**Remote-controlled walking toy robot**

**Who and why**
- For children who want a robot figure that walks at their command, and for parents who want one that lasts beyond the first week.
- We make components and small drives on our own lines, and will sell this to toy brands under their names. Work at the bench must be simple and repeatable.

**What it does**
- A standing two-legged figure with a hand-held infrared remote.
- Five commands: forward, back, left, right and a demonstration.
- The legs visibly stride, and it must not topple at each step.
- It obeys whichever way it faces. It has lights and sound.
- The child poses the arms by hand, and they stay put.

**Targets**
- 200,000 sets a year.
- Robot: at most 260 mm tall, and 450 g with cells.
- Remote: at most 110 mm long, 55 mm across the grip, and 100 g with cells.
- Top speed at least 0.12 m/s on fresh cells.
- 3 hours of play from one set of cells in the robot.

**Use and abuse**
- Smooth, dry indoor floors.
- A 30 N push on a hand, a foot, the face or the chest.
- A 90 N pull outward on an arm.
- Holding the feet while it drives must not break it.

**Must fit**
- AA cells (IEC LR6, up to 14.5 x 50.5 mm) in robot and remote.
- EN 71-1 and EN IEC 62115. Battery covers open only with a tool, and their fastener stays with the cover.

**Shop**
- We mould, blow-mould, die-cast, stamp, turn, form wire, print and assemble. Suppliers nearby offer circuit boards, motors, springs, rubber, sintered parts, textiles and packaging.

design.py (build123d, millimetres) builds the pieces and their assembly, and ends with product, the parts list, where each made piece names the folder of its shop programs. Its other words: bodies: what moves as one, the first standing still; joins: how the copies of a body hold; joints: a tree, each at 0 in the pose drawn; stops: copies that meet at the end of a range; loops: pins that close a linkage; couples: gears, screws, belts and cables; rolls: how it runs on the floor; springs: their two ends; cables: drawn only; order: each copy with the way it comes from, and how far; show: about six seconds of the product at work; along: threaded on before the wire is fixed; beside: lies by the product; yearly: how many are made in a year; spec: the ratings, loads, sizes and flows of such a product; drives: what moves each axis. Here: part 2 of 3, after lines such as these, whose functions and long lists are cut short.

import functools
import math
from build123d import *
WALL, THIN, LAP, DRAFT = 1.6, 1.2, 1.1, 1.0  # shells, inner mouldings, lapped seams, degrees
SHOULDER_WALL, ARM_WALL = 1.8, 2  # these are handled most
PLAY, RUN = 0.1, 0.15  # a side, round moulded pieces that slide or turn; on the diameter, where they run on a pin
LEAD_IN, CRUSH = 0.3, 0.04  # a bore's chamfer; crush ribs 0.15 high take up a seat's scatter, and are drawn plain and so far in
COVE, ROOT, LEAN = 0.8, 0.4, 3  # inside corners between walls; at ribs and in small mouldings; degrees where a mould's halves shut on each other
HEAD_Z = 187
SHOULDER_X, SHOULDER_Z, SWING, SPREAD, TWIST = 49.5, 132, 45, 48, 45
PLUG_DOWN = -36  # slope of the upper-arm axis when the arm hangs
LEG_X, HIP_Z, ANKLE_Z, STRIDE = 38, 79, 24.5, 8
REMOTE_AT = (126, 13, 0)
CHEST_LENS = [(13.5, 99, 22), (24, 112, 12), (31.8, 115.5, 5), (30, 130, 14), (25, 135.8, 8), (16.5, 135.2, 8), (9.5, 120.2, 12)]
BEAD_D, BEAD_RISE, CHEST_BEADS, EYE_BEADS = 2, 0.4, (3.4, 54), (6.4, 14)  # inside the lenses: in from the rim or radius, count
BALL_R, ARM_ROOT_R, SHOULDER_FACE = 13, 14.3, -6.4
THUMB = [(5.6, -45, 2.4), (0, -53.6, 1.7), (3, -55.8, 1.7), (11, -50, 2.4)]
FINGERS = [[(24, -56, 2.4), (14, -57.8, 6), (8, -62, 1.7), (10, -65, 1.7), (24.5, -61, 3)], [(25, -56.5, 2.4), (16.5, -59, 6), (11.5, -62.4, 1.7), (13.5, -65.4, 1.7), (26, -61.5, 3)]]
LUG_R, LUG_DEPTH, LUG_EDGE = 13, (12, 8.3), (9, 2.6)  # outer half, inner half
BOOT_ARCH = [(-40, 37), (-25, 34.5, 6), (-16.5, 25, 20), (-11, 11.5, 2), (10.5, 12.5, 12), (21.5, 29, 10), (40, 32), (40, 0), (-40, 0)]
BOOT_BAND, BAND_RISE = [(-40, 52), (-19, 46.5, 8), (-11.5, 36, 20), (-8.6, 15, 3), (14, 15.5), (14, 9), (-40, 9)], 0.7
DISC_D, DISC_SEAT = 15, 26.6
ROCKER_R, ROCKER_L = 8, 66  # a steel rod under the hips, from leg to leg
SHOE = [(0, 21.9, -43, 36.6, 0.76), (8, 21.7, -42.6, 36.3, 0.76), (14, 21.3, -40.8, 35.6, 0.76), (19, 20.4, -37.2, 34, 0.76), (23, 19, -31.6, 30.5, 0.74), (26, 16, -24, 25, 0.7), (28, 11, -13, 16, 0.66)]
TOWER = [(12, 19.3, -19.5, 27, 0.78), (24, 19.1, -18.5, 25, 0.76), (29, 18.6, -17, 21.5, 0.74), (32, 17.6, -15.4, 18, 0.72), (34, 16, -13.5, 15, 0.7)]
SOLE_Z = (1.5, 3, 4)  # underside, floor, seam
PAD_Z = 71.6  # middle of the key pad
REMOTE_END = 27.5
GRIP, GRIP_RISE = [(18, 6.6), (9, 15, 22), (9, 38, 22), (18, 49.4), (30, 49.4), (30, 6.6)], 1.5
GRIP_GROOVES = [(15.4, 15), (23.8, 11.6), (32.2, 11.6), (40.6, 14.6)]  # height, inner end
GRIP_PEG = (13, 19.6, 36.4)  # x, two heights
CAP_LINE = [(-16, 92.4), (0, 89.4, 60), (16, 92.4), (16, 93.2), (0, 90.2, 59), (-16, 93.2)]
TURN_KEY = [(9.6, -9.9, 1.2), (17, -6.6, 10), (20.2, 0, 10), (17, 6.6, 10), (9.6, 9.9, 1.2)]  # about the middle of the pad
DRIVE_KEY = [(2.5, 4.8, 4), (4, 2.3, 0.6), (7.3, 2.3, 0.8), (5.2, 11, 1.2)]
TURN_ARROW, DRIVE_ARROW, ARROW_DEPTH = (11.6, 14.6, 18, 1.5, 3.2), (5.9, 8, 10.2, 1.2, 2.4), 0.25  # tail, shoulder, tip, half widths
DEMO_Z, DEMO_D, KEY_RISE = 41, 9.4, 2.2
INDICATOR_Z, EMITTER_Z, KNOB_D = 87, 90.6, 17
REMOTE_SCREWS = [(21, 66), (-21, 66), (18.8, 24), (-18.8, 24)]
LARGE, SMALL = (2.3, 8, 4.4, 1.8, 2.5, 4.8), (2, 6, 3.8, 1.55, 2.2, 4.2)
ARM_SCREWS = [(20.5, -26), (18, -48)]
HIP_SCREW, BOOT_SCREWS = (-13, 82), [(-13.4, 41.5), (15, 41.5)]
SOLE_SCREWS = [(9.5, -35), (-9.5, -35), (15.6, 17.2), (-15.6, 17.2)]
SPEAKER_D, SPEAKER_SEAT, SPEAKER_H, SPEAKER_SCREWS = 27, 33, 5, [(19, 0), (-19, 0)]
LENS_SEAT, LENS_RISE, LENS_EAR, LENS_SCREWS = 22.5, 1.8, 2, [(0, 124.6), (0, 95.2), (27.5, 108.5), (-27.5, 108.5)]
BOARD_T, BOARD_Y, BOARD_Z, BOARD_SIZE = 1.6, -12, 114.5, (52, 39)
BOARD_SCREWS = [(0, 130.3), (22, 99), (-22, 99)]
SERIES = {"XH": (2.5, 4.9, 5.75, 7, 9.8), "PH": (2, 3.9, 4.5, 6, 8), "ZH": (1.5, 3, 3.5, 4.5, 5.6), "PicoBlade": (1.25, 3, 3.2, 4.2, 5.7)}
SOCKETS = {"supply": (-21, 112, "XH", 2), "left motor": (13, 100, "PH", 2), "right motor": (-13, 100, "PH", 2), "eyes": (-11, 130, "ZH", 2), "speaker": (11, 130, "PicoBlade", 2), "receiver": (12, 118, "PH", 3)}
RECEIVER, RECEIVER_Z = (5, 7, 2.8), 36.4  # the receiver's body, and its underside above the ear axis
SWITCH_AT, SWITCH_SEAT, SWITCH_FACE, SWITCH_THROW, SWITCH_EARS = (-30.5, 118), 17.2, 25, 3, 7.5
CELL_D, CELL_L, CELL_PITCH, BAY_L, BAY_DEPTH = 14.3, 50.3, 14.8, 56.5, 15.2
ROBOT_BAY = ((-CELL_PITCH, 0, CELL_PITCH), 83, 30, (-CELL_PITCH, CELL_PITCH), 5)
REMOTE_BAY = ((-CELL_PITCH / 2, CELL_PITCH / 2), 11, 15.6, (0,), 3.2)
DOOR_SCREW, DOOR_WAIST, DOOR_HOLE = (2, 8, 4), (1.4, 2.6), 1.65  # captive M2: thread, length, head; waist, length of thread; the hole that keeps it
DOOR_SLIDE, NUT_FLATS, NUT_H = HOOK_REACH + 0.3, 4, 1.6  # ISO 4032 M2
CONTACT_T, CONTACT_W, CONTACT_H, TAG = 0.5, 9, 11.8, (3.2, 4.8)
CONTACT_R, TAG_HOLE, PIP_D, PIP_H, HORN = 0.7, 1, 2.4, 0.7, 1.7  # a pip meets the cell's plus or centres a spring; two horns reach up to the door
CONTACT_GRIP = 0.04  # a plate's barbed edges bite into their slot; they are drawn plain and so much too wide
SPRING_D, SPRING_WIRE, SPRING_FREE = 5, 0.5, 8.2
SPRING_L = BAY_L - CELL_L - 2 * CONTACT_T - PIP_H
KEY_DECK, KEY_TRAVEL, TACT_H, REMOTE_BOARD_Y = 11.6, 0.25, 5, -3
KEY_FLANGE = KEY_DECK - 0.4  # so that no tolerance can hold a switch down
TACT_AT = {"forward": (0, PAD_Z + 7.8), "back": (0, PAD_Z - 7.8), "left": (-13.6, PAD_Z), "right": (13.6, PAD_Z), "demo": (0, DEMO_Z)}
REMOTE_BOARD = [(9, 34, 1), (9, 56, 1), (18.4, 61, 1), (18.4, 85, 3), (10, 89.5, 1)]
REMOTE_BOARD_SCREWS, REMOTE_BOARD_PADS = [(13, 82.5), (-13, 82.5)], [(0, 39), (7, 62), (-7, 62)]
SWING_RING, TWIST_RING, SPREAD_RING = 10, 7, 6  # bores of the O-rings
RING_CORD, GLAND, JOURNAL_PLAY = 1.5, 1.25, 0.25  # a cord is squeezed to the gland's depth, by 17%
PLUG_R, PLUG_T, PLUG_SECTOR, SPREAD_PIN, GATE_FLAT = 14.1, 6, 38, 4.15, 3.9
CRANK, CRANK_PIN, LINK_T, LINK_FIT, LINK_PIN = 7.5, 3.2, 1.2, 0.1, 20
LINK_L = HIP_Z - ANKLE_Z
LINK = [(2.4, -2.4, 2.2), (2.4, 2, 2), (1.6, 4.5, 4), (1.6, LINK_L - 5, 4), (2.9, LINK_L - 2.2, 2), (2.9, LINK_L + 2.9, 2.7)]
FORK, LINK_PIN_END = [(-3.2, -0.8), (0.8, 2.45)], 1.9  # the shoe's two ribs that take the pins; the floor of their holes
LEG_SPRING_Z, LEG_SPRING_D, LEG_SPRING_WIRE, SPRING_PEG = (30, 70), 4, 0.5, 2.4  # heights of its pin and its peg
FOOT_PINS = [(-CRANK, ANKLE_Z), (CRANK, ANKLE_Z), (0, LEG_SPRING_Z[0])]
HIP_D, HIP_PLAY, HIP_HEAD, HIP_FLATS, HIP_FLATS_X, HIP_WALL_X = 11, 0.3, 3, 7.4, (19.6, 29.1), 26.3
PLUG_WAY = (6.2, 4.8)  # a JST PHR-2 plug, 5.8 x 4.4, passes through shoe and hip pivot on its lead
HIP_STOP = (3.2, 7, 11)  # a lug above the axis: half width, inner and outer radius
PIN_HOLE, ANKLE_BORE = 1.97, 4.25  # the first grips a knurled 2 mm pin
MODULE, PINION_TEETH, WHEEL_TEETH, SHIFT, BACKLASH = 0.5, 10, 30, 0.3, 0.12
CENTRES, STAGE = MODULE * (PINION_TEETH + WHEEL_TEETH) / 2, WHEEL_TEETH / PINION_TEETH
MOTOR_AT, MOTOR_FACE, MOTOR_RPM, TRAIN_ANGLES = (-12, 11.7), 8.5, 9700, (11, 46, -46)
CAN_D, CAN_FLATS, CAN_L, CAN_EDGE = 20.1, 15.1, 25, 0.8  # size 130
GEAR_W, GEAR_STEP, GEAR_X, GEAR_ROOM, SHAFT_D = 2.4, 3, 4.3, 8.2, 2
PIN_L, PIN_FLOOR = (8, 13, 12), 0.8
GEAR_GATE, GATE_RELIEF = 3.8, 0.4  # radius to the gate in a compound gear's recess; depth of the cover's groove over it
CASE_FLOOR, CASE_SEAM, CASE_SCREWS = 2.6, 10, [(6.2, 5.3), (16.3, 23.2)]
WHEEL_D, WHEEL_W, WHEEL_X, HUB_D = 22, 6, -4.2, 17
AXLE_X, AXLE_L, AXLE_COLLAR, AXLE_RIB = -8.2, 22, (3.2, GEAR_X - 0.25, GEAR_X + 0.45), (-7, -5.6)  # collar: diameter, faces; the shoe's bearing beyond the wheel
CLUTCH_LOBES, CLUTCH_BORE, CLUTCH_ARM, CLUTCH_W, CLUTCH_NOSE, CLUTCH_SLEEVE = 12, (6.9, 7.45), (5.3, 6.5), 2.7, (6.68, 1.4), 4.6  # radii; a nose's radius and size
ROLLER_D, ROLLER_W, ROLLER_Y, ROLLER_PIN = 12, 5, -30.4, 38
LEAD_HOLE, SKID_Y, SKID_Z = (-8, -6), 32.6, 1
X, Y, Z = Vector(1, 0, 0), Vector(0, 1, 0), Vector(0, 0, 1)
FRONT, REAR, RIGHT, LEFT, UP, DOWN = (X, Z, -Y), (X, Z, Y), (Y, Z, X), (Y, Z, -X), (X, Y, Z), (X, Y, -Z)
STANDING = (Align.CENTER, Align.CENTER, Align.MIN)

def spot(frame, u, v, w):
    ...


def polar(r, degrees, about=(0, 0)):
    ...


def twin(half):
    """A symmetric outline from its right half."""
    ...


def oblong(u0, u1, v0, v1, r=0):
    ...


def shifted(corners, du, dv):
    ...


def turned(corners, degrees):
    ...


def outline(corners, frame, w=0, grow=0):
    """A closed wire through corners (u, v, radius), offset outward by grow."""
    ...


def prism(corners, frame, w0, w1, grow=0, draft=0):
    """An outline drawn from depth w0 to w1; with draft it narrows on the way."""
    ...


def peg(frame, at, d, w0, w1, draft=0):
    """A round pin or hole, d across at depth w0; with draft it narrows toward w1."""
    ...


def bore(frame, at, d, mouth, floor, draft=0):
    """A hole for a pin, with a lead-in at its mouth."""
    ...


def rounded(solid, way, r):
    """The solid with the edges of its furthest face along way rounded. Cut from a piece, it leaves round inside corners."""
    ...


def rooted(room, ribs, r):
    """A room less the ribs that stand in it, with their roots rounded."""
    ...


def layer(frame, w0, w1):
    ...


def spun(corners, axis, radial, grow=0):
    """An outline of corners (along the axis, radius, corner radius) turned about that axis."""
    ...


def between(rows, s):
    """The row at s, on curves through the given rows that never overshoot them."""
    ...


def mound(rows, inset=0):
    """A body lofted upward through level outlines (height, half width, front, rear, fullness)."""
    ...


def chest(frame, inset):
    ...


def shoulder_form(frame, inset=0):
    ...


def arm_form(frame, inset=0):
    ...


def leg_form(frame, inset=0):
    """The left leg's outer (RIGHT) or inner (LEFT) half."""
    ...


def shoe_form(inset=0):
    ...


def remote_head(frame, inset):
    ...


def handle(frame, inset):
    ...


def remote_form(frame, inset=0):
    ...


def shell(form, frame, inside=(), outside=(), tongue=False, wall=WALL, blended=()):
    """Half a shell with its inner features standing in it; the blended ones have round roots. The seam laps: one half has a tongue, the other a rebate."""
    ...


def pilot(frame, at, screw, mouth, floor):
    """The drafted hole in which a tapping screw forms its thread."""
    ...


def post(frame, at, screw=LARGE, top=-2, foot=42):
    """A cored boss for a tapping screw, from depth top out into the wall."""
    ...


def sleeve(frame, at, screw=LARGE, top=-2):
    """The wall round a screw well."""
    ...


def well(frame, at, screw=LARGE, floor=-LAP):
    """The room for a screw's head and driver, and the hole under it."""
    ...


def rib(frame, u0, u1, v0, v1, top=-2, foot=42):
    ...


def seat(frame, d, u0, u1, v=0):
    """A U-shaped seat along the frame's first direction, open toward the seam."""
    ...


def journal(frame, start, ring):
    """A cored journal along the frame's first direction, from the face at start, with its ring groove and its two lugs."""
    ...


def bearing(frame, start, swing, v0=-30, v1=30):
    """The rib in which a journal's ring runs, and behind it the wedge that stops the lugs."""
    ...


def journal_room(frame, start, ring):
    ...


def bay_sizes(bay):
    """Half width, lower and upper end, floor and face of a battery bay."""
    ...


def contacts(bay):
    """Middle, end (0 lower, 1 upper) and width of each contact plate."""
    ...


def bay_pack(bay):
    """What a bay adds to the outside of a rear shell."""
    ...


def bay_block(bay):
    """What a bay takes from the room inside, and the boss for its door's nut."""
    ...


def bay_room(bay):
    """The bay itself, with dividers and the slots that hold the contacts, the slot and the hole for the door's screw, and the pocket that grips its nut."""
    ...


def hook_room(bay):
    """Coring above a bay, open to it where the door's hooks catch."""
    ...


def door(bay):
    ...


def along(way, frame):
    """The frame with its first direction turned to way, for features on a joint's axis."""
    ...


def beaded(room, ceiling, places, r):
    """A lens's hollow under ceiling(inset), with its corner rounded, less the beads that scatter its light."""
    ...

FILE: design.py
def make_chest_lens():
    lens, (margin, count) = twin(CHEST_LENS), CHEST_BEADS
    row = outline(lens, UP, 0, -margin)
    with BuildPart() as part:
        add(chest(FRONT, -LENS_RISE) & prism(lens, FRONT, LENS_SEAT, 40, 0.1, 1.2))
        fillet(min(part.faces(), key=lambda f: f.center().Y).edges(), 1.5)
        add(prism(lens, FRONT, LENS_SEAT - THIN, LENS_SEAT, 1, 2))
        for x, z in LENS_SCREWS:
            add(prism(oblong(x - 2.5, x + 2.5, *sorted((z + math.copysign(2.5, z - 110), z - math.copysign(7, z - 110))), 2), FRONT, LENS_SEAT - LENS_EAR, LENS_SEAT))
        add(beaded(prism(lens, FRONT, LENS_SEAT - 3, 40, -1.2, 1.2), lambda inset: chest(FRONT, 1.4 - LENS_RISE + inset), [tuple(row @ (k / count))[:2] for k in range(count)], 0.7), mode=Mode.SUBTRACT)
        add([peg(FRONT, at, SMALL[4], 15, 30) for at in LENS_SCREWS], mode=Mode.SUBTRACT)
    return part.part


def make_battery_door():
    return door(ROBOT_BAY)


def make_main_board():
    with BuildPart() as part:
        with BuildSketch():
            RectangleRounded(*BOARD_SIZE, 2)
            with Locations(*shifted(BOARD_SCREWS, 0, -BOARD_Z)):
                Circle(1.35, mode=Mode.SUBTRACT)
        extrude(amount=BOARD_T)
    return part.part


def contact_blank(link):
    """The outline of a cell contact and the places of its pips. It stands on the bay's floor at y = 0; an end contact's solder tag goes through."""
    half, top = (CONTACT_W + link * CELL_PITCH) / 2 + CONTACT_GRIP, BAY_DEPTH - 0.2
    tag = [] if link else [(TAG[0] / 2, -TAG[1], 1.5), (TAG[0] / 2, 0, 0)]
    corners = twin([*tag, (half, 0, CONTACT_R), (half, top, CONTACT_R), (half - HORN, top, CONTACT_R), (half - HORN, CONTACT_H, CONTACT_R)])
    return corners, [(x, BAY_DEPTH / 2) for x in ((-CELL_PITCH / 2, CELL_PITCH / 2) if link else (0,))]


def contact(link):
    corners, pips = contact_blank(link)
    with BuildPart() as part:
        add(prism(corners, UP, 0, CONTACT_T))
        add([peg(UP, at, PIP_D + 2 * PIP_H, CONTACT_T, CONTACT_T + PIP_H, 45) for at in pips])
        add([peg(UP, at, PIP_D + 2 * PIP_H, 0, PIP_H, 45) for at in pips], mode=Mode.SUBTRACT)
        if not link:
            add(peg(UP, (0, TAG[0] / 2 - TAG[1]), TAG_HOLE, -1, 1), mode=Mode.SUBTRACT)
    return part.part


def make_link_contact():
    return contact(link=True)


def make_end_contact():
    return contact(link=False)


def make_cell_spring():  # a coil, drawn as the room that it takes
    with BuildPart() as part:
        with BuildSketch():
            Circle(SPRING_D / 2)
            Circle(SPRING_D / 2 - SPRING_WIRE, mode=Mode.SUBTRACT)
        extrude(amount=SPRING_L)
    return part.part


# ---------------------------------------------------------------- arms; the left one is built, the right one is its mirror image
def plug_slot(frame):
    """The slot in a shoulder through which the arm's plug swings."""
    slot = [(0, 0), *(polar(15.5, PLUG_DOWN - PLUG_SECTOR + k * (SPREAD + 2 * PLUG_SECTOR) / 6) for k in range(7))]
    return prism(slot, frame, -3, PLUG_T / 2 + 0.2) - peg(frame, (0, 0), 8, -4, 4)


@functools.cache
def shoulder_half(frame):
    rear, top = frame is REAR, PLUG_DOWN + SPREAD + PLUG_SECTOR
    face = PLUG_T / 2 + rear * GLAND
    hub = peg(frame, (0, 0), 9.6 if rear else 7.2, face, 20, -DRAFT) + rib(frame, -6, -1, -3.2 if rear else -2, 3.2 if rear else 2, face, 20)
    root = rib(frame, -6, -3.4, -14, 7) - peg(frame, (0, 0), 9.4, -3, face)  # thickens the face behind the journal
    stop = prism(turned(oblong(10.1, 10.1 + WALL, 0, 17), top), frame, -2, 20, draft=-0.55)  # braced against the hood's roof
    with BuildPart() as part:
        add(shell(shoulder_form, frame, [hub, root, stop], tongue=rear, wall=SHOULDER_WALL))
        add(plug_slot(frame), mode=Mode.SUBTRACT)
        add(journal(along(-X, frame), -SHOULDER_FACE, SWING_RING) & layer(frame, 0, 9))
        if rear:
            add(well(frame, (0, 0), floor=face), mode=Mode.SUBTRACT)
        else:
            add(peg(frame, (0, 0), SPREAD_PIN, PLUG_T / 2 + 1, -PLUG_T / 2 - GLAND, 0.6))
            add(pilot(frame, (0, 0), LARGE, -PLUG_T / 2 - GLAND - 0.5, 11.5), mode=Mode.SUBTRACT)
    return part.part


def make_left_shoulder_front():
    return shoulder_half(FRONT)


def make_left_shoulder_rear():
    return shoulder_half(REAR)


def make_right_shoulder_front():
    return mirror(shoulder_half(FRONT), Plane.YZ)


def make_right_shoulder_rear():
    return mirror(shoulder_half(REAR), Plane.YZ)


def make_arm_plug():
    """About the spread axis, its journal along +x."""
    fan = [(0, 0), polar(20, -PLUG_SECTOR), polar(20, PLUG_SECTOR)]
    with BuildPart() as part:
        add(prism(fan, REAR, -PLUG_T / 2, PLUG_T / 2) & Solid.make_sphere(PLUG_R, Plane((0, 0, 0), x_dir=-X, z_dir=Y)))
        add(peg(REAR, (0, 0), 8.8, -PLUG_T / 2, PLUG_T / 2) - layer(LEFT, GATE_FLAT, 9))  # a flat keeps the gate's vestige off the shoulder
        add(peg(REAR, (0, 0), SPREAD_RING, 0, PLUG_T / 2 + 1))  # centres the friction ring
        add(journal(along(X, REAR), PLUG_R, TWIST_RING))
        add(peg(REAR, (0, 0), SPREAD_PIN + 2 * PLAY, -5, 5), mode=Mode.SUBTRACT)
    return part.part


def digit(corners, frame, w0, w1):
    bar = prism(corners, frame, w0, w1, draft=DRAFT)
    return bar.fillet(1.4, bar.faces().sort_by(Axis((0, 0, 0), frame[2]))[-1].edges())


def arm_root(frame):
    """The room that an arm leaves for the shoulder's ball; the tip beside it is blunt."""
    return peg(frame, (0, 0), 2 * ARM_ROOT_R, -3, 16, -0.6) + prism(oblong(8, 20, 3.2, 9), frame, -3, 16, draft=-DRAFT)


@functools.cache
def arm_half(frame):
    rear, axis = frame is REAR, along(spot(frame, *polar(1, PLUG_DOWN), 0), frame)
    inside = [rib(axis, PLUG_R + 0.6, PLUG_R + 0.6 + WALL, -30, 30), bearing(axis, PLUG_R, TWIST)] + [(sleeve if rear else post)(frame, at) for at in ARM_SCREWS]
    digits = [digit(THUMB, frame, -0.5, 2.9), digit(FINGERS[rear], frame, 0.6, 5)]
    with BuildPart() as part:
        add(shell(arm_form, frame, inside, digits, tongue=rear, wall=ARM_WALL))
        add([arm_root(frame), journal_room(axis, PLUG_R, TWIST_RING)], mode=Mode.SUBTRACT)
        if rear:
            add([well(frame, at) for at in ARM_SCREWS], mode=Mode.SUBTRACT)
    return part.part


def make_left_arm_front():
    return arm_half(FRONT)


def make_left_arm_rear():
    return arm_half(REAR)


def make_right_arm_front():
    return mirror(arm_half(FRONT), Plane.YZ)


def make_right_arm_rear():
    return mirror(arm_half(REAR), Plane.YZ)


# ---------------------------------------------------------------- legs
def boot_opening(frame):
    return prism(BOOT_ARCH, frame, -3, 32, draft=-0.6)


@functools.cache
def leg_half(frame):
    inner, hip, ankle, rocker = frame is LEFT, (0, HIP_Z), (0, ANKLE_Z), (0, HIP_Z - ROCKER_R)
    inside = [peg(frame, ankle, 7.6, 22.3, 30, -1.5)]
    outside = [peg(frame, ankle, DISC_D + 1, DISC_SEAT, 21, -8)]
    hub_face = LEG_X - HIP_FLATS_X[1] - 0.05
    if inner:
        inside += [sleeve(frame, at) for at in BOOT_SCREWS] + [post(frame, HIP_SCREW, foot=7.5), peg(frame, hip, HIP_D + 3.4, HIP_HEAD, 9, -1.5), peg(frame, rocker, 4.8, HIP_HEAD + 0.4, 9, -1.5)]
        outside += [peg(frame, HIP_SCREW, 8.8, -2, LUG_DEPTH[1] - 0.3, DRAFT), peg(frame, hip, HIP_D + 1.8, 7, hub_face)]
        outside.append(prism(oblong(-HIP_STOP[0], HIP_STOP[0], HIP_Z + HIP_STOP[1], HIP_Z + HIP_STOP[2], 0.4), frame, 7.5, LEG_X - HIP_WALL_X, draft=0.6))
    else:
        keepers = [peg(frame, at, 4, 1.7, 13, -0.6) for at in ((CRANK, HIP_Z), (0, LEG_SPRING_Z[1]))]  # they keep the rear link and the spring on their pegs
        wall = peg(frame, HIP_SCREW, 10.6, -2, 14, -0.6) - prism(oblong(0.6 - LUG_R, 0, 70, 92), frame, -3, 1.7)  # round the screw's head; it keeps the front link
        inside += [post(frame, at) for at in BOOT_SCREWS] + [wall, *keepers]
        outside += [peg(frame, HIP_SCREW, 8.8, -2, LAP + WALL, DRAFT)]
    with BuildPart() as part:
        add(shell(leg_form, frame, inside, outside, tongue=inner))
        add([boot_opening(frame), peg(frame, ankle, 5.16, 20, 30, 0.8)], mode=Mode.SUBTRACT)
        if inner:
            add([bore(frame, hip, HIP_D + HIP_PLAY + 0.1, HIP_HEAD, 12, 0.6), *(well(frame, at) for at in BOOT_SCREWS)], mode=Mode.SUBTRACT)
            add(bore(frame, rocker, SHAFT_D + 0.25, LUG_DEPTH[1], LEG_X - ROCKER_L / 2 - 0.2), mode=Mode.SUBTRACT)
            add(peg(frame, HIP_SCREW, LARGE[5], -LAP, 1))
            add(pilot(frame, HIP_SCREW, LARGE, -3, 6.6), mode=Mode.SUBTRACT)
        else:
            add([peg(frame, HIP_SCREW, 7.8, LAP + WALL, 16, -0.6), peg(frame, HIP_SCREW, LARGE[4], 0, 5), peg(frame, HIP_SCREW, LARGE[5] + 0.2, -1, LAP)], mode=Mode.SUBTRACT)
    return part.part


def make_left_leg_outer():
    return leg_half(RIGHT)


def make_left_leg_inner():
    return leg_half(LEFT)


def make_right_leg_outer():
    return mirror(leg_half(RIGHT), Plane.YZ)


def make_right_leg_inner():
    return mirror(leg_half(LEFT), Plane.YZ)


def plug_way(frame, at, w0, w1, draft=0):
    long, wide = PLUG_WAY
    return prism(shifted(oblong(-long / 2, long / 2, -wide / 2, wide / 2, 0.5), *at), frame, w0, w1, draft=draft)


def make_hip_pivot():
    """About the hip axis in the leg's seam; the pelvis lies toward -x and holds it by two flats. Its head carries the links and the spring."""
    r, head, face, (end, start) = HIP_D / 2, 2 * PLAY - HIP_HEAD, -LINK_T / 2 - PLAY, (x - LEG_X for x in HIP_FLATS_X)
    drop = HIP_Z - LEG_SPRING_Z[1]
    pegs = [((-CRANK, 0), CRANK_PIN), ((CRANK, 0), CRANK_PIN), ((0, -drop), SPRING_PEG)]
    with BuildPart() as part:
        add(prism(twin([(1.6, -drop - 1.6, 1.4), (CRANK + 2.6, -1.8, 2), (CRANK + 2.6, 1.8, 2), (3, r + 1.8, 4)]), RIGHT, head, face))
        add(spun([(end - 1.6, 0), (end - 1.6, r - 0.4), (end - 1.2, r), (head + 0.5, r), (head + 0.5, 0)], X, Y))
        add([prism(oblong(-HIP_D, HIP_D, s * HIP_FLATS / 2, s * HIP_D), RIGHT, end, start) for s in (1, -1)], mode=Mode.SUBTRACT)
        add([peg(RIGHT, at, d, head + 0.5, 1.4) for at, d in pegs])
        chamfer([edge for tip in part.faces().group_by(Axis.X)[-1] for edge in tip.edges()], LEAD_IN)
        add(plug_way(RIGHT, (0, 0), 0, end - 2, -0.55), mode=Mode.SUBTRACT)
    return part.part


def link_holes():
    return [((0, 0), SHAFT_D + LINK_FIT), ((0, LINK_L), CRANK_PIN + LINK_FIT)]


def make_leg_link():
    """Two of them keep a foot level with the pelvis."""
    with BuildPart() as part:
        add(prism(twin(LINK), UP, 0, LINK_T))
        add([peg(UP, at, d, -1, 2) for at, d in link_holes()], mode=Mode.SUBTRACT)
    return part.part


def make_ankle_pin():
    """About the seat of its head; the shank points to -x."""
    with BuildPart() as part:
        with BuildSketch():
            add(Face(outline([(0, DISC_D / 2), (1.6, DISC_D / 2 - 0.1, 0.9), (1.6, 5.6), (1.2, 5.2), (1.2, 0), (-0.4, 0), (-0.4, 0.9), (-8.8, 1), (-8.8, 1.7), (-8.5, 2), (-4.1, 2), (-3.7, 2.45), (0, 2.46)], UP)))
        revolve(axis=Axis.X)
        with BuildSketch(Plane.YZ.offset(1)):
            SlotOverall(9, 2.2, rotation=55)
        extrude(amount=0.6)
    return part.part


# ---------------------------------------------------------------- feet; left and right are alike
SHAFTS = [MOTOR_AT]  # motor, three gear pins, axle
for angle in TRAIN_ANGLES:
    SHAFTS.append(polar(CENTRES, angle, SHAFTS[-1]))
MESH_ANGLES = (*TRAIN_ANGLES, math.degrees(math.asin((WHEEL_D / 2 - SHAFTS[-1][1]) / CENTRES)))
SHAFTS.append(polar(CENTRES, MESH_ANGLES[-1], SHAFTS[-1]))
PLANES = [GEAR_X + k * GEAR_STEP for k in (3, 2, 1, 0)]  # inner face of the large wheel of each stage
CASE_R, COVER_TOP = GEAR_ROOM + THIN, PLANES[0] + GEAR_W + 1.5
PIN_ENDS = [COVER_TOP, COVER_TOP - PIN_FLOOR, PLANES[1] + GEAR_W + 1.9]
CASE_POCKETS = [(SHAFTS[2], 3.7), (SHAFTS[3], GEAR_ROOM), (SHAFTS[4], GEAR_ROOM)]
COVER_STEP = PLANES[1] + GEAR_W + 0.2  # ceiling over the second gear
SLEEVE_HALF = MOTOR_AT[1] - SOLE_Z[1]


def foot_pin_room(at):
    """The hole through the shoe's wall that guides a link's or the spring's pin into the fork, with its lead-in."""
    mouth = between(TOWER, at[1])[1] - 0.15
    return peg(LEFT, at, PIN_HOLE, -LINK_PIN_END, mouth) + peg(LEFT, at, PIN_HOLE - 0.2, mouth - 0.8, mouth, -30) + peg(LEFT, at, PIN_HOLE + 0.8, mouth, 80)


def roller_pin_room(frame):
    at = (ROLLER_Y, ROLLER_D / 2)
    return peg(frame, at, PIN_HOLE, 15, ROLLER_PIN / 2 + 0.6) + peg(frame, at, PIN_HOLE - 0.2, ROLLER_PIN / 2, ROLLER_PIN / 2 + 0.6, -30) + peg(frame, at, PIN_HOLE + 0.6, ROLLER_PIN / 2 + 0.6, 80)


def make_shoe():
    axle, top = SHAFTS[4][0], lambda k, r: SHAFTS[k][1] + r - CRUSH
    presses = [rib(UP, 4, 5.2, -18, MOTOR_AT[0] + 3, top(0, SLEEVE_HALF)), rib(UP, 9.4, 10.6, SHAFTS[2][0] - 3, SHAFTS[2][0] + 3, top(2, CASE_R)), rib(UP, 9.4, 10.6, axle - 1.5, 34, top(4, CASE_R))]
    pads = [rib(UP, s * (ROLLER_PIN / 2 - 3), s * 24, ROLLER_Y - 2.2, ROLLER_Y + 2.2, SOLE_Z[2] - 1) for s in (1, -1)]
    pads += [rib(UP, -24, -15.6, y - 2, y + 2, z - 2) for y, z in FOOT_PINS]
    posts = [post(UP, at, SMALL, SOLE_Z[2] + 2.2) for at in SOLE_SCREWS]
    brace = lambda x: rib(UP, x - 0.6, x + 0.6, -15, 20, ANKLE_Z - 0.5)
    fork = [brace((x0 + x1) / 2) + rib(UP, x0, x1, -CRANK - 3.4, CRANK + 3.4, ANKLE_Z - 3) for x0, x1 in FORK]
    # The floor's push goes into ribs on both sides of the roller, and beyond the wheel
    bearings = [rib(UP, s * (ROLLER_W / 2 + 0.3), s * (ROLLER_W / 2 + 1.6), -45, ROLLER_Y + 3, ROLLER_D / 2 - 0.7) - seat(UP, SHAFT_D + 0.04, -9, 9, ROLLER_Y).translate(Z * ROLLER_D / 2) for s in (1, -1)]
    bearings.append(rib(UP, *AXLE_RIB, axle - 3, 40, WHEEL_D / 2 - 1) - seat(UP, SHAFT_D + RUN, AXLE_X, WHEEL_X, axle).translate(Z * WHEEL_D / 2))
    slots = [prism(oblong(FORK[0][1] + 0.15, FORK[1][0] - 0.15, y - reach, y + reach), UP, 30, 36) for y, reach in ((-CRANK, 3.4), (CRANK, 3.4), (0, 2.8))]
    with BuildPart() as part:
        add(shoe_form() & layer(UP, SOLE_Z[2], 50))
        add([prism(twin([(4.4, 9.5), (4, ANKLE_Z + 4, 4)]), frame, 17, 23, draft=3) & prism(twin([(22.2, 9), (21.95, 30)]), REAR, -9, 9) for frame in (RIGHT, LEFT)])
        add(rooted(shoe_form(WALL), [*fork, *bearings, *presses], ROOT).cut(*pads, *posts), mode=Mode.SUBTRACT)
        add([peg(frame, (0, ANKLE_Z), ANKLE_BORE, 16, 25) for frame in (RIGHT, LEFT)], mode=Mode.SUBTRACT)
        add([*(roller_pin_room(frame) for frame in (RIGHT, LEFT)), *(foot_pin_room(at) for at in FOOT_PINS)], mode=Mode.SUBTRACT)
        add([*slots, plug_way(UP, LEAD_HOLE, 30, 36)], mode=Mode.SUBTRACT)
    return part.part


def sole_ring(z, inset):
    """The shoe's outline at the sole's seam, as a row at height z."""
    _, half, toe, heel, full = between(SHOE, SOLE_Z[2])
    return z, half - inset, toe + inset, heel - inset, full


def make_sole():
    (under, floor, seam), ring = SOLE_Z, sole_ring
    axle, y = SHAFTS[4][0], MOTOR_AT[0]
    chord = math.sqrt(CASE_R**2 - (WHEEL_D / 2 - floor) ** 2)
    with BuildPart() as part:
        add(mound([ring(under, 1.3), ring(seam, -BAND_RISE)]))
        add(mound([ring(seam - 0.5, WALL + 0.1), ring(seam + 1.2, WALL + 0.2)]) - prism(oblong(-30, 30, ROLLER_Y - 2.5, ROLLER_Y + 2.5), UP, seam, 9))  # lip
        add(mound([ring(floor, WALL + 1.2), ring(seam + 2, WALL + 1.1)]), mode=Mode.SUBTRACT)
        add([peg(UP, at, SMALL[2] + 2.5, floor - 0.5, seam + 2.2, 0.6) & mound([ring(under, WALL + 0.25), ring(9, WALL + 0.3)]) for at in SOLE_SCREWS])
        add([prism(oblong(s * (ROLLER_W / 2 + 0.25), s * (ROLLER_W / 2 + 1.6), ROLLER_Y - 4, ROLLER_Y + 4), UP, floor - 0.5, (ROLLER_D - SHAFT_D) / 2 - 0.05, draft=0.6) for s in (1, -1)])
        back = MOTOR_FACE - CAN_L - 0.25  # the cradle behind the motor's can
        add(prism(oblong(back - 1.3, back + 0.05, y - 7.5, y + 7.5), UP, floor - 0.5, 9.5, draft=0.6) - peg(RIGHT, MOTOR_AT, 10 + RUN, -25, 0))
        add(peg(UP, (0, SKID_Y), 4, under + 0.5, SKID_Z, 20))  # a skid under the heel, against falling backward
        add([prism(oblong(1.5, 7.5, y + s * 7.3, y + s * 8.6), UP, floor - 0.5, floor + 1.5) - motor_sleeve(0.05) for s in (1, -1)])
        add([peg(UP, at, SMALL[2] + 0.4, 0, seam + 0.8, 0.6) + peg(UP, at, SMALL[4], 0, 9) for at in SOLE_SCREWS], mode=Mode.SUBTRACT)
        add(prism(oblong(WHEEL_X - 0.7, CASE_FLOOR - 0.05, axle - 8.4, axle + 8.4), UP, 0, floor + 0.5), mode=Mode.SUBTRACT)
        add(prism(oblong(0, CASE_SEAM + 1.35, axle - chord - 0.05, axle + chord + 0.05), UP, 0, floor + 0.5), mode=Mode.SUBTRACT)
        add(prism(oblong(-ROLLER_W / 2 - 0.25, ROLLER_W / 2 + 0.25, ROLLER_Y - 5.8, ROLLER_Y + 5.8), UP, 0, floor + 0.5), mode=Mode.SUBTRACT)
    return part.part


def motor_room(across, flats, x0, x1, draft):
    """The outline of a motor's can, round with two flats."""
    y, z = MOTOR_AT
    return peg(RIGHT, MOTOR_AT, across, x0, x1, draft) & prism(oblong(y - 15, y + 15, z - flats / 2, z + flats / 2), RIGHT, x0, x1, draft=draft)


def motor_sleeve(grow=0):
    return motor_room(CAN_D + 2.5 + 2 * grow, 2 * (SLEEVE_HALF + grow), CASE_SEAM, MOTOR_FACE - 8, 0.55)


def case_outline(x0, x1):
    discs = [peg(RIGHT, at, 2 * CASE_R, x0, x1) for at in SHAFTS[1:]] + [peg(RIGHT, at, 4.6, x0, x1) for at in CASE_SCREWS]
    return peg(RIGHT, MOTOR_AT, 9.6, x0, x1).fuse(*discs, prism([SHAFTS[1], polar(3.6, 160, CASE_SCREWS[0]), CASE_SCREWS[0], SHAFTS[3], CASE_SCREWS[1], SHAFTS[2]], RIGHT, x0, x1))

def make_gearcase():
    floor, cups = CASE_FLOOR + 1.3, [peg(RIGHT, at, 2 * (r + THIN), MOTOR_FACE, CASE_FLOOR, 1.2) for at, r in CASE_POCKETS]
    with BuildPart() as part:
        add(case_outline(MOTOR_FACE, CASE_SEAM))
        add([motor_sleeve(), cups[0]])
        fillet([e for e in part.edges(Select.NEW) if abs(e.center().X - MOTOR_FACE) < 0.01], ROOT)
        add(cups[1:])
        add([peg(RIGHT, at, SMALL[5], CASE_SEAM - 1, 4.2, 1.2) for at in CASE_SCREWS])
        add([rounded(peg(RIGHT, at, 2 * r, CASE_SEAM + 1, floor, 1.2), -X, ROOT) for at, r in CASE_POCKETS], mode=Mode.SUBTRACT)
        add(peg(RIGHT, SHAFTS[2], 3.9, floor - 0.5, PLANES[2] - 0.35, 1.2))
        add(rounded(motor_room(CAN_D + RUN, CAN_FLATS + RUN, MOTOR_FACE, -1, -0.55), X, CAN_EDGE - 0.2), mode=Mode.SUBTRACT)
        add([peg(RIGHT, MOTOR_AT, 6.6, 0, 12), bore(RIGHT, SHAFTS[1], PIN_HOLE, CASE_SEAM, MOTOR_FACE + 0.55)], mode=Mode.SUBTRACT)
        add([bore(RIGHT, at, SHAFT_D + RUN, mouth, 0) for at, mouth in zip(SHAFTS[2:], (PLANES[2] - 0.35, floor, floor))], mode=Mode.SUBTRACT)
        add([pilot(RIGHT, at, SMALL, 11, 3) for at in CASE_SCREWS], mode=Mode.SUBTRACT)
    return part.part


def make_gearcase_cover():
    dome = lambda at, r, top: peg(RIGHT, at, 2 * r, CASE_SEAM + 1.3, top, 1.2)
    ceilings = (COVER_TOP - 1.3, COVER_STEP, CASE_SEAM)
    groove = spun([(-0.1, GEAR_GATE - 1.2), (GATE_RELIEF, GEAR_GATE - 0.6), (GATE_RELIEF, GEAR_GATE + 0.6), (-0.1, GEAR_GATE + 1.2)], X, Y)
    with BuildPart() as part:
        add(case_outline(CASE_SEAM, CASE_SEAM + 1.3))
        add([dome(MOTOR_AT, 4.8, COVER_TOP), dome(SHAFTS[1], CASE_R, COVER_TOP), dome(SHAFTS[2], CASE_R, COVER_STEP + 1.3), dome(SHAFTS[4], 2.1, 12.8)])
        add([dome(at, 2.4, end + PIN_FLOOR) for at, end in zip(SHAFTS[1:], PIN_ENDS)])
        room = peg(RIGHT, SHAFTS[2], 2 * GEAR_ROOM, CASE_SEAM - 1, COVER_STEP, 1.2) - peg(RIGHT, SHAFTS[3], 3.8, 8, 20)
        room += peg(RIGHT, SHAFTS[1], 2 * GEAR_ROOM, CASE_SEAM - 1, COVER_TOP - 1.3, 1.2) - peg(RIGHT, SHAFTS[2], 3.8, COVER_STEP, 20)
        add([room, peg(RIGHT, MOTOR_AT, 7.3, CASE_SEAM - 1, COVER_TOP - 1.3, 1.2)], mode=Mode.SUBTRACT)
        add([peg(RIGHT, MOTOR_AT, 3, 8, 20), bore(RIGHT, SHAFTS[4], SHAFT_D + RUN, CASE_SEAM, 20)], mode=Mode.SUBTRACT)
        add([bore(RIGHT, at, PIN_HOLE, mouth, end) for at, mouth, end in zip(SHAFTS[1:], ceilings, PIN_ENDS)], mode=Mode.SUBTRACT)  # the pins stop on the floors
        add([groove.translate(spot(RIGHT, *at, ceiling)) for at, ceiling in zip(SHAFTS[1:], ceilings)], mode=Mode.SUBTRACT)
        add([peg(RIGHT, at, SMALL[4], 8, 20) for at in CASE_SCREWS], mode=Mode.SUBTRACT)
    return part.part


@functools.cache
def toothed(teeth, shift):
    """An involute wheel of 20 degrees with rounded roots and a tooth on +x."""
    pitch, angle = MODULE * teeth / 2, math.radians(20)
    base, tip, root = pitch * math.cos(angle), pitch + MODULE * (1 + shift), pitch - MODULE * (1.25 - shift)
    involute = lambda a: math.tan(a) - a
    thick = MODULE * (math.pi / 2 + 2 * shift * math.tan(angle)) - BACKLASH / 2
    half = lambda r: math.degrees(thick / (2 * pitch) + involute(angle) - involute(math.acos(min(base / r, 1))))
    low, edges = root + 0.3 * MODULE, []
    start = max(base, low)
    radii = (start, (start + tip) / 2, tip)
    for k in range(teeth):
        at = 360 * k / teeth
        rising, falling = ([polar(r, at + s * half(r)) for r in radii] for s in (-1, 1))
        foot, heel, following = polar(low, at - half(low)), polar(low, at + half(low)), polar(low, at + 360 / teeth - half(low))
        edges += [Edge.make_line(foot, rising[0]), Edge.make_line(falling[0], heel)] if low < base else []
        edges += [Edge.make_three_point_arc(*rising), Edge.make_line(rising[2], falling[2]), Edge.make_three_point_arc(*falling), Edge.make_three_point_arc(heel, polar(root, at + 180 / teeth), following)]
    return Face(Wire(edges))


def make_motor_pinion():
    """Gears lie about z, which is the foot's x; z = 0 is the inner face of the stage's large wheel."""
    with BuildPart() as part:
        extrude(toothed(PINION_TEETH, SHIFT), GEAR_W, dir=Z)
        extrude(toothed(PINION_TEETH, SHIFT), 2.2, dir=-Z)
        add(bore(UP, (0, 0), SHAFT_D - 0.04, -2.2, GEAR_W + 1), mode=Mode.SUBTRACT)
    return part.part


def make_compound_gear():
    with BuildPart() as part:
        extrude(toothed(WHEEL_TEETH, -SHIFT), GEAR_W, dir=Z)
        extrude(toothed(PINION_TEETH, SHIFT), GEAR_STEP + 0.2, dir=-Z)
        with BuildSketch(Plane.XY.offset(GEAR_W)):
            Circle(5.4)
            Circle(2.2, mode=Mode.SUBTRACT)
        extrude(amount=-0.9, mode=Mode.SUBTRACT)
        add(bore(UP, (0, 0), SHAFT_D + RUN, GEAR_W, -GEAR_STEP - 1), mode=Mode.SUBTRACT)
    return part.part


def make_axle_gear():
    with BuildPart() as part:
        extrude(toothed(WHEEL_TEETH, -SHIFT), GEAR_W, dir=Z)
        with BuildSketch(Plane.XY.offset(GEAR_W)):
            Circle(5.4)
        extrude(amount=-0.9, mode=Mode.SUBTRACT)
        with BuildSketch():
            Circle(2.1)
        extrude(amount=CASE_SEAM - GEAR_X - 0.15, taper=0.6)
        add(peg(UP, (0, 0), AXLE_COLLAR[0] + 0.2, -1, AXLE_COLLAR[2] - GEAR_X), mode=Mode.SUBTRACT)
        add(bore(UP, (0, 0), SHAFT_D - 0.04, AXLE_COLLAR[2] - GEAR_X, CASE_SEAM), mode=Mode.SUBTRACT)
    return part.part


def axle_profile():
    r, tip, collar, low, high = SHAFT_D / 2, 0.2, AXLE_COLLAR[0] / 2, AXLE_COLLAR[1] - AXLE_X, AXLE_COLLAR[2] - AXLE_X
    return [(0, 0), (r - tip, 0), (r, tip), (r, low), (collar, low), (collar, high), (r, high), (r, AXLE_L - tip), (r - tip, AXLE_L), (0, AXLE_L)]


def make_axle():
    """Its gear is pressed against the collar. It is knurled under the clutch and the gear, and drawn plain"""
    with BuildPart() as part:
        with BuildSketch(Plane.XZ):
            Polygon(*axle_profile(), align=None)
        revolve(axis=Axis.Z)
    return part.part


def make_wheel_hub():
    """It is free on the clutch's sleeve, and is turned by the lobes in its rim."""
    r, web, boss = HUB_D / 2, WHEEL_W - 1.4, CLUTCH_SLEEVE / 2 + 1.3
    lobes = [(*polar(CLUTCH_BORE[k % 2], 180 * k / CLUTCH_LOBES), CLUTCH_NOSE[1] / 2 - 0.05) for k in range(2 * CLUTCH_LOBES)]
    with BuildPart() as part:
        with BuildSketch(Plane.XZ):
            Polygon((0, 0), (r - 0.05, 0), (r, WHEEL_W / 2 - 0.8), (r + 0.8, WHEEL_W / 2 - 0.7), (r + 0.8, WHEEL_W / 2 + 0.7), (r, WHEEL_W / 2 + 0.8), (r - 0.05, WHEEL_W),
                    (boss, WHEEL_W), (boss - 0.1, WHEEL_W + 0.5), (0, WHEEL_W + 0.5), align=None)
        revolve(axis=Axis.Z)
        add(rounded(prism(lobes, UP, -0.5, web, 0.02, 0.55) - peg(UP, (0, 0), 2 * boss, CLUTCH_W + 0.3, WHEEL_W, -DRAFT), Z, 0.5), mode=Mode.SUBTRACT)
        add(bore(UP, (0, 0), CLUTCH_SLEEVE + RUN + 0.04, CLUTCH_W + 0.3, WHEEL_W + 1, 0.55), mode=Mode.SUBTRACT)
    return part.part


def make_wheel_clutch():
    """Four spring arms, two each way round, hold their noses in the hub's lobes. They give 0.5 mm and slip at about 50 mN m, half of what the motor can give."""
    inner, outer = CLUTCH_ARM
    with BuildPart() as part:
        with BuildSketch(Plane.XY.offset(0.2)):
            Circle(outer)
            Circle(inner, mode=Mode.SUBTRACT)
            Rectangle(3 * outer, 1.8, mode=Mode.SUBTRACT)
            Rectangle(2, inner + outer)
            Circle(CLUTCH_SLEEVE / 2 + 1)
            with Locations(*(polar(CLUTCH_NOSE[0], side + s * 180 / CLUTCH_LOBES) for side in (0, 180) for s in (1, -1))):
                Circle(CLUTCH_NOSE[1] / 2)
        extrude(amount=CLUTCH_W)
        add(peg(UP, (0, 0), CLUTCH_SLEEVE + 0.04, CLUTCH_W, WHEEL_W + 0.5, 0.55))
        add(bore(UP, (0, 0), SHAFT_D - 0.04, WHEEL_W + 0.5, 0), mode=Mode.SUBTRACT)
    return part.part


def make_tyre():
    """Stretched over the hub's bead."""
    r, middle = 0.97 * HUB_D / 2, WHEEL_W / 2
    with BuildPart() as part:
        with BuildSketch(Plane.XZ) as profile:
            Polygon((r, 0), (WHEEL_D / 2 - 0.1, 0), (WHEEL_D / 2, middle), (WHEEL_D / 2 - 0.1, WHEEL_W), (r, WHEEL_W), (r, middle + 0.8), (r + 0.8, middle + 0.7), (r + 0.8, middle - 0.7), (r, middle - 0.8), align=None)
            fillet(profile.vertices().filter_by(lambda v: abs(v.X - WHEEL_D / 2 + 0.1) < 0.01), 0.8)
        revolve(axis=Axis.Z)
    return part.part


def make_toe_roller():
    r, side = ROLLER_D / 2, ROLLER_W / 2
    with BuildPart() as part:
        with BuildSketch(Plane.XZ):
            Polygon((SHAFT_D / 2 + PLAY, 0), (r, 0), (r - 0.1, side - 0.4), (r - 0.5, side), (r - 1.4, side), (r - 1.5, 0.7), (2.4, 0.7), (2.3, side),
                    (SHAFT_D / 2 + PLAY + LEAD_IN, side), (SHAFT_D / 2 + PLAY, side - LEAD_IN), align=None)
            mirror(about=Plane.XZ)
        revolve(axis=Axis.Z)
    return part.part


# ---------------------------------------------------------------- remote
def key_outlines():
    drive = twin(DRIVE_KEY)
    return [shifted(turned(key, angle), 0, PAD_Z) for key in (TURN_KEY, drive) for angle in (0, 180)]


def remote_openings(frame):
    """Seats for the side knobs and the emitter."""
    return [*(seat(along(way, frame), 5.1, REMOTE_END - 2, REMOTE_END + 1, PAD_Z) for way in (X, -X)), seat((Z, X, frame[2]), 5.05, EMITTER_Z + 1, 100)]


def remote_half(frame, inside, outside=(), blended=()):
    with BuildPart() as part:
        add(shell(remote_form, frame, inside, outside, tongue=frame is REAR, blended=blended))
        add(remote_openings(frame), mode=Mode.SUBTRACT)
    return part.part


def grip_pad(frame, side):
    """A ribbed pad on the handle's flank, not yet hollow."""
    flip = lambda corners: [(side * u, *rest) for u, *rest in corners]
    pad = handle(frame, -GRIP_RISE) & prism(flip(GRIP), frame, -0.5, 20, draft=0.6)
    return pad.cut(*(prism(flip(oblong(x, 32, z - 1.6, z + 1.6, 1.5)), frame, -1, 20, draft=-0.6) - handle(frame, 0.5 - GRIP_RISE) for z, x in GRIP_GROOVES))


def make_remote_front():
    deck = prism(shifted(twin([(7, -12.6, 6), (21.2, -7, 14), (21.2, 7, 14), (7, 12.6, 6)]), 0, PAD_Z), FRONT, KEY_DECK, 20, draft=-0.6) - peg(FRONT, (0, PAD_Z), 6.4, 5, 20, 0.6)
    inside = [post(FRONT, at, SMALL) for at in REMOTE_SCREWS] + [deck, peg(FRONT, (0, DEMO_Z), DEMO_D + 2.8, KEY_DECK, 20, -0.6)]
    with BuildPart() as part:
        add(remote_half(FRONT, inside))
        add([prism(key, FRONT, KEY_DECK - 0.5, 22, 0.15, 0.6) for key in key_outlines()], mode=Mode.SUBTRACT)
        add([peg(FRONT, (0, DEMO_Z), DEMO_D + 0.3, KEY_DECK - 0.5, 22, 0.6), peg(FRONT, (0, INDICATOR_Z), 3.2, 8, 22)], mode=Mode.SUBTRACT)
        add([peg(FRONT, (s * GRIP_PEG[0], z), 2.4, 5, 22) for s in (1, -1) for z in GRIP_PEG[1:]], mode=Mode.SUBTRACT)
        add((prism(CAP_LINE, FRONT, 2, 20) - remote_head(FRONT, 0.4)), mode=Mode.SUBTRACT)
    return part.part


def make_remote_rear():
    bosses = [sleeve(REAR, at, SMALL) for at in REMOTE_SCREWS] + [post(REAR, at, SMALL) for at in REMOTE_BOARD_SCREWS]
    inside = [*bay_block(REMOTE_BAY), rib(REAR, -3.5, 3.5, EMITTER_Z - 1.35, EMITTER_Z - 0.15, 0.4)]  # the rib lies under the emitter's rim
    with BuildPart() as part:
        add(remote_half(REAR, inside, [grip_pad(REAR, s) for s in (1, -1)], bosses))
        add(bay_pack(REMOTE_BAY) - remote_form(REAR, 0.6))
        add([peg(REAR, at, SMALL[5], -1, REMOTE_BOARD_Y) - peg(REAR, at, SMALL[3], 0, -5) for at in REMOTE_BOARD_SCREWS])
        add([peg(REAR, at, 2.6, -0.5, REMOTE_BOARD_Y) for at in REMOTE_BOARD_PADS])
        add([*bay_room(REMOTE_BAY), *(well(REAR, at, SMALL) for at in REMOTE_SCREWS)], mode=Mode.SUBTRACT)
        add(hook_room(REMOTE_BAY), mode=Mode.SUBTRACT)
    return part.part


def make_remote_door():
    return door(REMOTE_BAY)


@functools.cache
def make_right_grip():
    with BuildPart() as part:
        add(grip_pad(FRONT, 1) & layer(FRONT, 0, 30))
        add(handle(FRONT, -0.06).cut(*(peg(FRONT, (GRIP_PEG[0], z), 2.3, 9.5, 20) for z in GRIP_PEG[1:])), mode=Mode.SUBTRACT)
        add([peg(FRONT, (GRIP_PEG[0], z), 2.3, 10.5, 13) for z in GRIP_PEG[1:]])
    return part.part


def make_left_grip():
    return mirror(make_right_grip(), Plane.YZ)


def make_side_knob():
    """About the end face of the remote's head."""
    r, back = KNOB_D / 2, -WALL - 0.15
    with BuildPart() as part:
        with BuildSketch():
            add(Face(outline([(0, 2.45), (0.1, r), (1, r, 0.4), (2, 4.8), (3.4, 4.4, 0.6), (3.5, 0), (1.2, 0), (1.2, 1.1), (back - THIN, 1.2), (back - THIN, 3.9), (back, 3.9), (back, 2.45)], UP)))
        revolve(axis=Axis.X)
    return part.part


def key(body, flange, hollow, stem, skin, drop, arrow=None):
    """A hollow key: it stands out of the shell, its flange lies under the deck, and its rib bears on a tact switch."""
    top = lambda inset: skin(FRONT, inset - KEY_RISE).translate(-Z * drop)
    tact = BOARD_T - REMOTE_BOARD_Y + TACT_H
    with BuildPart() as part:
        add(body & top(0))
        fillet(min(part.faces(), key=lambda f: f.center().Y).edges(), 0.5)
        if arrow:
            add(prism(arrow, FRONT, KEY_DECK, 22) - top(ARROW_DEPTH), mode=Mode.SUBTRACT)
        add([flange, prism(stem, FRONT, tact, KEY_FLANGE - 0.5)])
        add(rooted(rounded(hollow & top(1.3), -Y, ROOT), [prism(stem, FRONT, tact - 1, 22, draft=-0.55)], 0.3), mode=Mode.SUBTRACT)
    return part.part


def arrow_up(tail, shoulder, tip, shaft, head):
    return [(0, tip), *twin([(head, shoulder), (shaft, shoulder), (shaft, tail)])]


def shaped_key(corners, hollow, stem, arrow):
    return key(prism(corners, FRONT, KEY_FLANGE, 22, draft=0.6), prism(corners, FRONT, KEY_FLANGE - 1, KEY_FLANGE, 0.8), prism(hollow, FRONT, KEY_FLANGE - 1.5, 22, draft=0.6), stem, remote_head, PAD_Z, arrow)


def make_turn_key():
    return shaped_key(TURN_KEY, [(10.8, -7.8, 0.6), (18, -3.6, 5), (18, 3.6, 5), (10.8, 7.8, 0.6)], oblong(10.2, 18.4, -0.55, 0.55), turned(arrow_up(*TURN_ARROW), -90))


def make_drive_key():
    return shaped_key(twin(DRIVE_KEY), twin([(4.9, 6, 0.5), (4.1, 9.8, 0.5)]), oblong(-0.55, 0.55, 5.5, 10.4), arrow_up(*DRIVE_ARROW))


def make_demo_key():
    disc = lambda d, w0, w1, draft=0: peg(FRONT, (0, 0), d, w0, w1, draft)
    return key(disc(DEMO_D, KEY_FLANGE, 22, 0.6), disc(DEMO_D + 1.8, KEY_FLANGE - 1, KEY_FLANGE), disc(DEMO_D - 2.4, KEY_FLANGE - 1.5, 22, 0.6), oblong(-0.55, 0.55, -4, 4), handle, DEMO_Z)


def make_remote_board():
    with BuildPart() as part:
        with BuildSketch():
            add(Face(outline(shifted(twin(REMOTE_BOARD), 0, -PAD_Z), UP)))
            with Locations(*shifted(REMOTE_BOARD_SCREWS, 0, -PAD_Z)):
                Circle(SMALL[4] / 2, mode=Mode.SUBTRACT)
        extrude(amount=BOARD_T, dir=Z)
    return part.part


# ---------------------------------------------------------------- bought parts
def lathed(*profile):
    with BuildPart() as part:
        with BuildSketch(Plane.XZ):
            Polygon(*profile, align=None)
        revolve(axis=Axis.Z)
    return part.part


def make_screw(screw, shank=None):
    d, length, head = screw[:3]
    with BuildPart() as part:
        add(lathed((0, -length), *(shank or [(0.1 * d, -length), (d / 2, 0.8 * d - length), (d / 2, 0)]), (head / 2, 0), (head / 2, 0.48 * d), (head / 3, 0.83 * d), (0, 0.83 * d)))
        with BuildSketch(Plane.XY.offset(0.83 * d)):
            Rectangle(d, 0.22 * d)
            Rectangle(0.22 * d, d)
        extrude(amount=-0.4 * d, mode=Mode.SUBTRACT)
    return part.part


def make_door_screw():
    (d, length, head), (waist, thread) = DOOR_SCREW, DOOR_WAIST
    return make_screw(DOOR_SCREW, [(d / 2 - 0.25, -length), (d / 2, 0.25 - length), (d / 2, thread - length), (waist / 2, thread - length), (waist / 2, 0)])


def make_door_nut():
    with BuildPart() as part:
        with BuildSketch():
            RegularPolygon(NUT_FLATS / 2, 6, major_radius=False)
            Circle(DOOR_SCREW[0] / 2, mode=Mode.SUBTRACT)
        extrude(amount=NUT_H)
    return part.part


def make_leg_spring():
    """As fitted, from the middle of its lower pin; its coil is drawn as a tube and its two loops flat"""
    r, eye = LEG_SPRING_D / 2, LEG_SPRING_D / 2 - LEG_SPRING_WIRE
    low, high = eye - SHAFT_D / 2, LEG_SPRING_Z[1] - LEG_SPRING_Z[0] - eye + SPRING_PEG / 2
    with BuildPart() as part:
        add(lathed((eye, low + 4), (r, low + 4), (r, high - 2.5), (eye, high - 2.5)))
        with BuildSketch(Plane.YZ):
            with Locations((0, low), (0, high)):
                Circle(r)
                Circle(eye, mode=Mode.SUBTRACT)
            with Locations((r - 0.3, low + 2.4), (0.3 - r, high - 1.9)):
                Rectangle(LEG_SPRING_WIRE, 4)
        extrude(amount=LEG_SPRING_WIRE / 2, both=True)
    return part.part


def make_receiver():
    """It looks up; its three legs are bent down."""
    with BuildPart() as part:
        Box(*RECEIVER, align=(Align.CENTER, Align.CENTER, Align.MIN))
        with Locations((0, 0, RECEIVER[2])):
            Sphere(1.95)
        with Locations((0, 3, 0)):
            with GridLocations(2, 1, 3, 1):
                Box(0.5, 0.4, 4, align=(Align.CENTER, Align.CENTER, Align.MAX))
    return part.part


def make_pin(length):
    r = SHAFT_D / 2
    return lathed((0, 0), (r - 0.2, 0), (r, 0.2), (r, length - 0.2), (r - 0.2, length), (0, length))


def make_friction_ring(size):
    with BuildPart() as part:
        Torus((size + RING_CORD) / 2, RING_CORD / 2)
    return part.part


def make_cell():
    r = CELL_D / 2
    return lathed((0, 0), (r - 0.4, 0), (r, 0.5), (r, CELL_L - 1.7), (r - 0.4, CELL_L - 1.2), (2.55, CELL_L - 1.2), (2.55, CELL_L), (0, CELL_L))


def make_led(d):
    length = {3: 5.16, 5: 8.6}[d]
    with BuildPart() as part:
        Cylinder(d / 2, length, align=(Align.CENTER, Align.CENTER, Align.MIN))
        fillet(part.faces().sort_by(Axis.Z)[-1].edges(), d / 2 - 0.01)
        Cylinder(d / 2 + 0.4, 1, align=(Align.CENTER, Align.CENTER, Align.MIN))
        Box(3, 0.5, 4, align=(Align.CENTER, Align.CENTER, Align.MAX))
    return part.part


def make_motor_can():
    """Size 130, its front face at z = 0 and its flats toward y; two solder tags stand on the end cap."""
    with BuildPart() as part:
        with BuildSketch():
            Circle(CAN_D / 2)
            Rectangle(2 * CAN_D, CAN_FLATS, mode=Mode.INTERSECT)
        extrude(amount=-CAN_L)
        fillet(part.faces().sort_by(Axis.Z)[-1].edges(), CAN_EDGE)
        add(lathed((0, -27.3), (5, -27.3), (5, -24), (3.08, -24), (3.08, 1.7), (0, 1.7)))
        with Locations((4, 8.2, -22.5), (-4, 8.2, -22.5)):
            Box(1.8, 2.4, 0.4)
        add(lathed((0, -25.5), (1.03, -25.5), (1.03, -21), (6.3, -21), (6.3, -2), (1.03, -2), (1.03, 2), (0, 2)), mode=Mode.SUBTRACT)
    return part.part


def make_motor_rotor():
    return lathed((0, -25.4), (1, -25.4), (1, -20.9), (6, -20.9), (6, -2.1), (1, -2.1), (1, 9.2), (0.8, 9.4), (0, 9.4))


def make_speaker():
    """Its rim at z = 0, the magnet and two solder tags toward +z."""
    r = SPEAKER_D / 2
    with BuildPart() as part:
        add(lathed((0, 1.2), (r - 1.2, 0.6), (r - 1.2, 0), (r, 0), (r, 2), (9, 3), (7.5, 3), (7.5, SPEAKER_H), (0, SPEAKER_H)))
        with Locations((2.5, -10, 3), (-2.5, -10, 3)):
            Box(2, 2.5, 1.6)
    return part.part


def make_switch_body():
    """A slide switch with two screw ears; they lie on z = 0, and it slides along y."""
    with BuildPart() as part:
        with BuildSketch():
            RectangleRounded(5.6, 2 * SWITCH_EARS + 4.6, 1)
            with Locations((0, SWITCH_EARS), (0, -SWITCH_EARS)):
                Circle(SMALL[4] / 2, mode=Mode.SUBTRACT)
        extrude(amount=-0.5)
        Box(5.6, 10.6, 5.5, align=(Align.CENTER, Align.CENTER, Align.MAX))
        with Locations((0, 0, -7)):
            with GridLocations(1, 3, 1, 3):
                Box(1.4, 0.4, 3)
        Box(3.1, 3 + SWITCH_THROW, 2, align=(Align.CENTER, Align.CENTER, Align.MAX), mode=Mode.SUBTRACT)
        with Locations((0, 0, -2.5)):
            Box(4.1, 4.4 + SWITCH_THROW, 1.6, mode=Mode.SUBTRACT)
    return part.part


def make_switch_slider():
    with BuildPart() as part:
        with Locations((0, 0, -2.5)):
            Box(4, 4, 1.5)
            Box(3, 3, SWITCH_FACE - SWITCH_SEAT + 4.5, align=(Align.CENTER, Align.CENTER, Align.MIN))
    return part.part


def make_tact_body():
    with BuildPart() as part:
        Box(6, 6, 3.5, align=(Align.CENTER, Align.CENTER, Align.MIN))
        with Locations((0, 0, 0.15)):
            with GridLocations(1, 4.5, 1, 2):
                Box(8.6, 0.7, 0.3)
        add(lathed((0, 2 - KEY_TRAVEL), (2.25, 2 - KEY_TRAVEL), (2.25, 2.8), (1.8, 2.8), (1.8, 4), (0, 4)), mode=Mode.SUBTRACT)
    return part.part


def make_tact_plunger():
    return lathed((0, 2), (2.2, 2), (2.2, 2.8), (1.75, 2.8), (1.75, TACT_H), (0, TACT_H))


def socket_sizes(name):
    """Length, width and height of a lead's socket, and its height with the plug in."""
    series, ways = SOCKETS[name][2:]
    pitch, ends, *sizes = SERIES[series]
    return pitch * (ways - 1) + ends, *sizes


def make_socket(name):
    """Upright; the slot keys the plug."""
    length, width, height, mated = socket_sizes(name)
    with BuildPart() as part:
        Box(length, width, height, align=STANDING)
        with Locations((0, 0, 1.5)):
            Box(length - 1.1, width - 1.1, height, align=STANDING, mode=Mode.SUBTRACT)
        with Locations((0, width / 2 - 0.25, 2.5)):
            Box(1.6, 1, height, align=STANDING, mode=Mode.SUBTRACT)
    return part.part


def make_plug(name):
    length, width, height, mated = socket_sizes(name)
    with BuildPart() as part:
        with Locations((0, 0, 1.5)):
            Box(length - 1.06, width - 1.06, height - 1.5, align=STANDING)
        with Locations((0, 0, height)):
            Box(length - 0.1, width - 0.1, mated - height, align=STANDING)
        with Locations((0, width / 2 - 0.35, 3)):
            Box(1.5, 0.6, height - 3, align=STANDING)
    return part.part


# ---------------------------------------------------------------- places
SIDES = (1, -1)  # the robot's left, its right
PLUG_UP = PLUG_DOWN + SPREAD  # slope of the upper-arm axis as drawn
PHASES = [0]  # of the first tooth on each shaft, so that the train is in mesh
for angle in MESH_ANGLES:
    PHASES.append(angle + 180 + 180 / WHEEL_TEETH - (PHASES[-1] - angle) / STAGE)


def facing(way, *at, across=None):
    return Location(Plane(Vector(*at), x_dir=across or (Y if abs(way.X) > 0.5 else X), z_dir=way))


def on_shaft(side, k, x):
    return facing(X, side * LEG_X + x, *SHAFTS[k])


def cell_places(bay):
    """Each cell and the spring under its flat end; the first cell's plus points down."""
    half, low, high, floor, face = bay_sizes(bay)
    ends = [(Z, low + CONTACT_T) if k % 2 else (-Z, high - CONTACT_T) for k in range(len(bay[0]))]
    springs = [facing(way, x, floor + BAY_DEPTH / 2, z) for x, (way, z) in zip(bay[0], ends)]
    return [place * Pos(0, 0, SPRING_L) for place in springs], springs


def contact_places(bay, link):
    half, low, high, floor, face = bay_sizes(bay)
    return [Pos(x, floor, high if end else low) * Rot(0, 180 * end, 0) for x, end, width in contacts(bay) if link == (width > CONTACT_W)]


if __name__ == "__main__":
    head, remote, board = Pos(0, 0, HEAD_Z), Pos(REMOTE_AT), facing(-Y, 0, BOARD_Y, BOARD_Z)
    shoulders = [Pos(s * SHOULDER_X, 0, SHOULDER_Z) for s in SIDES]
    arms = [place * Rot(0, -s * SPREAD, 0) for s, place in zip(SIDES, shoulders)]
    plugs = [place * Rot(0, -90 + s * (90 - PLUG_UP), 0) for s, place in zip(SIDES, shoulders)]
    legs = [Pos(s * LEG_X, 0, 0) for s in SIDES]
    switch, pad = facing(Y, SWITCH_AT[0], SWITCH_SEAT, SWITCH_AT[1]), remote * Pos(0, 0, PAD_Z)
    tacts = [remote * facing(-Y, x, REMOTE_BOARD_Y - BOARD_T, z, across=Z if x else X) for x, z in TACT_AT.values()]
    sockets = {name: facing(Y, x, BOARD_Y, z) for name, (x, z, *kind) in SOCKETS.items()}
    motor_sockets = [sockets["left motor"], sockets["right motor"]]
    bays, seam = ((Pos(), ROBOT_BAY), (remote, REMOTE_BAY)), WALL - LAP
    large, small, led = make_screw(LARGE), make_screw(SMALL), make_led(5)
    swing_ring, spread_ring, twist_ring = (make_friction_ring(size) for size in (SWING_RING, SPREAD_RING, TWIST_RING))
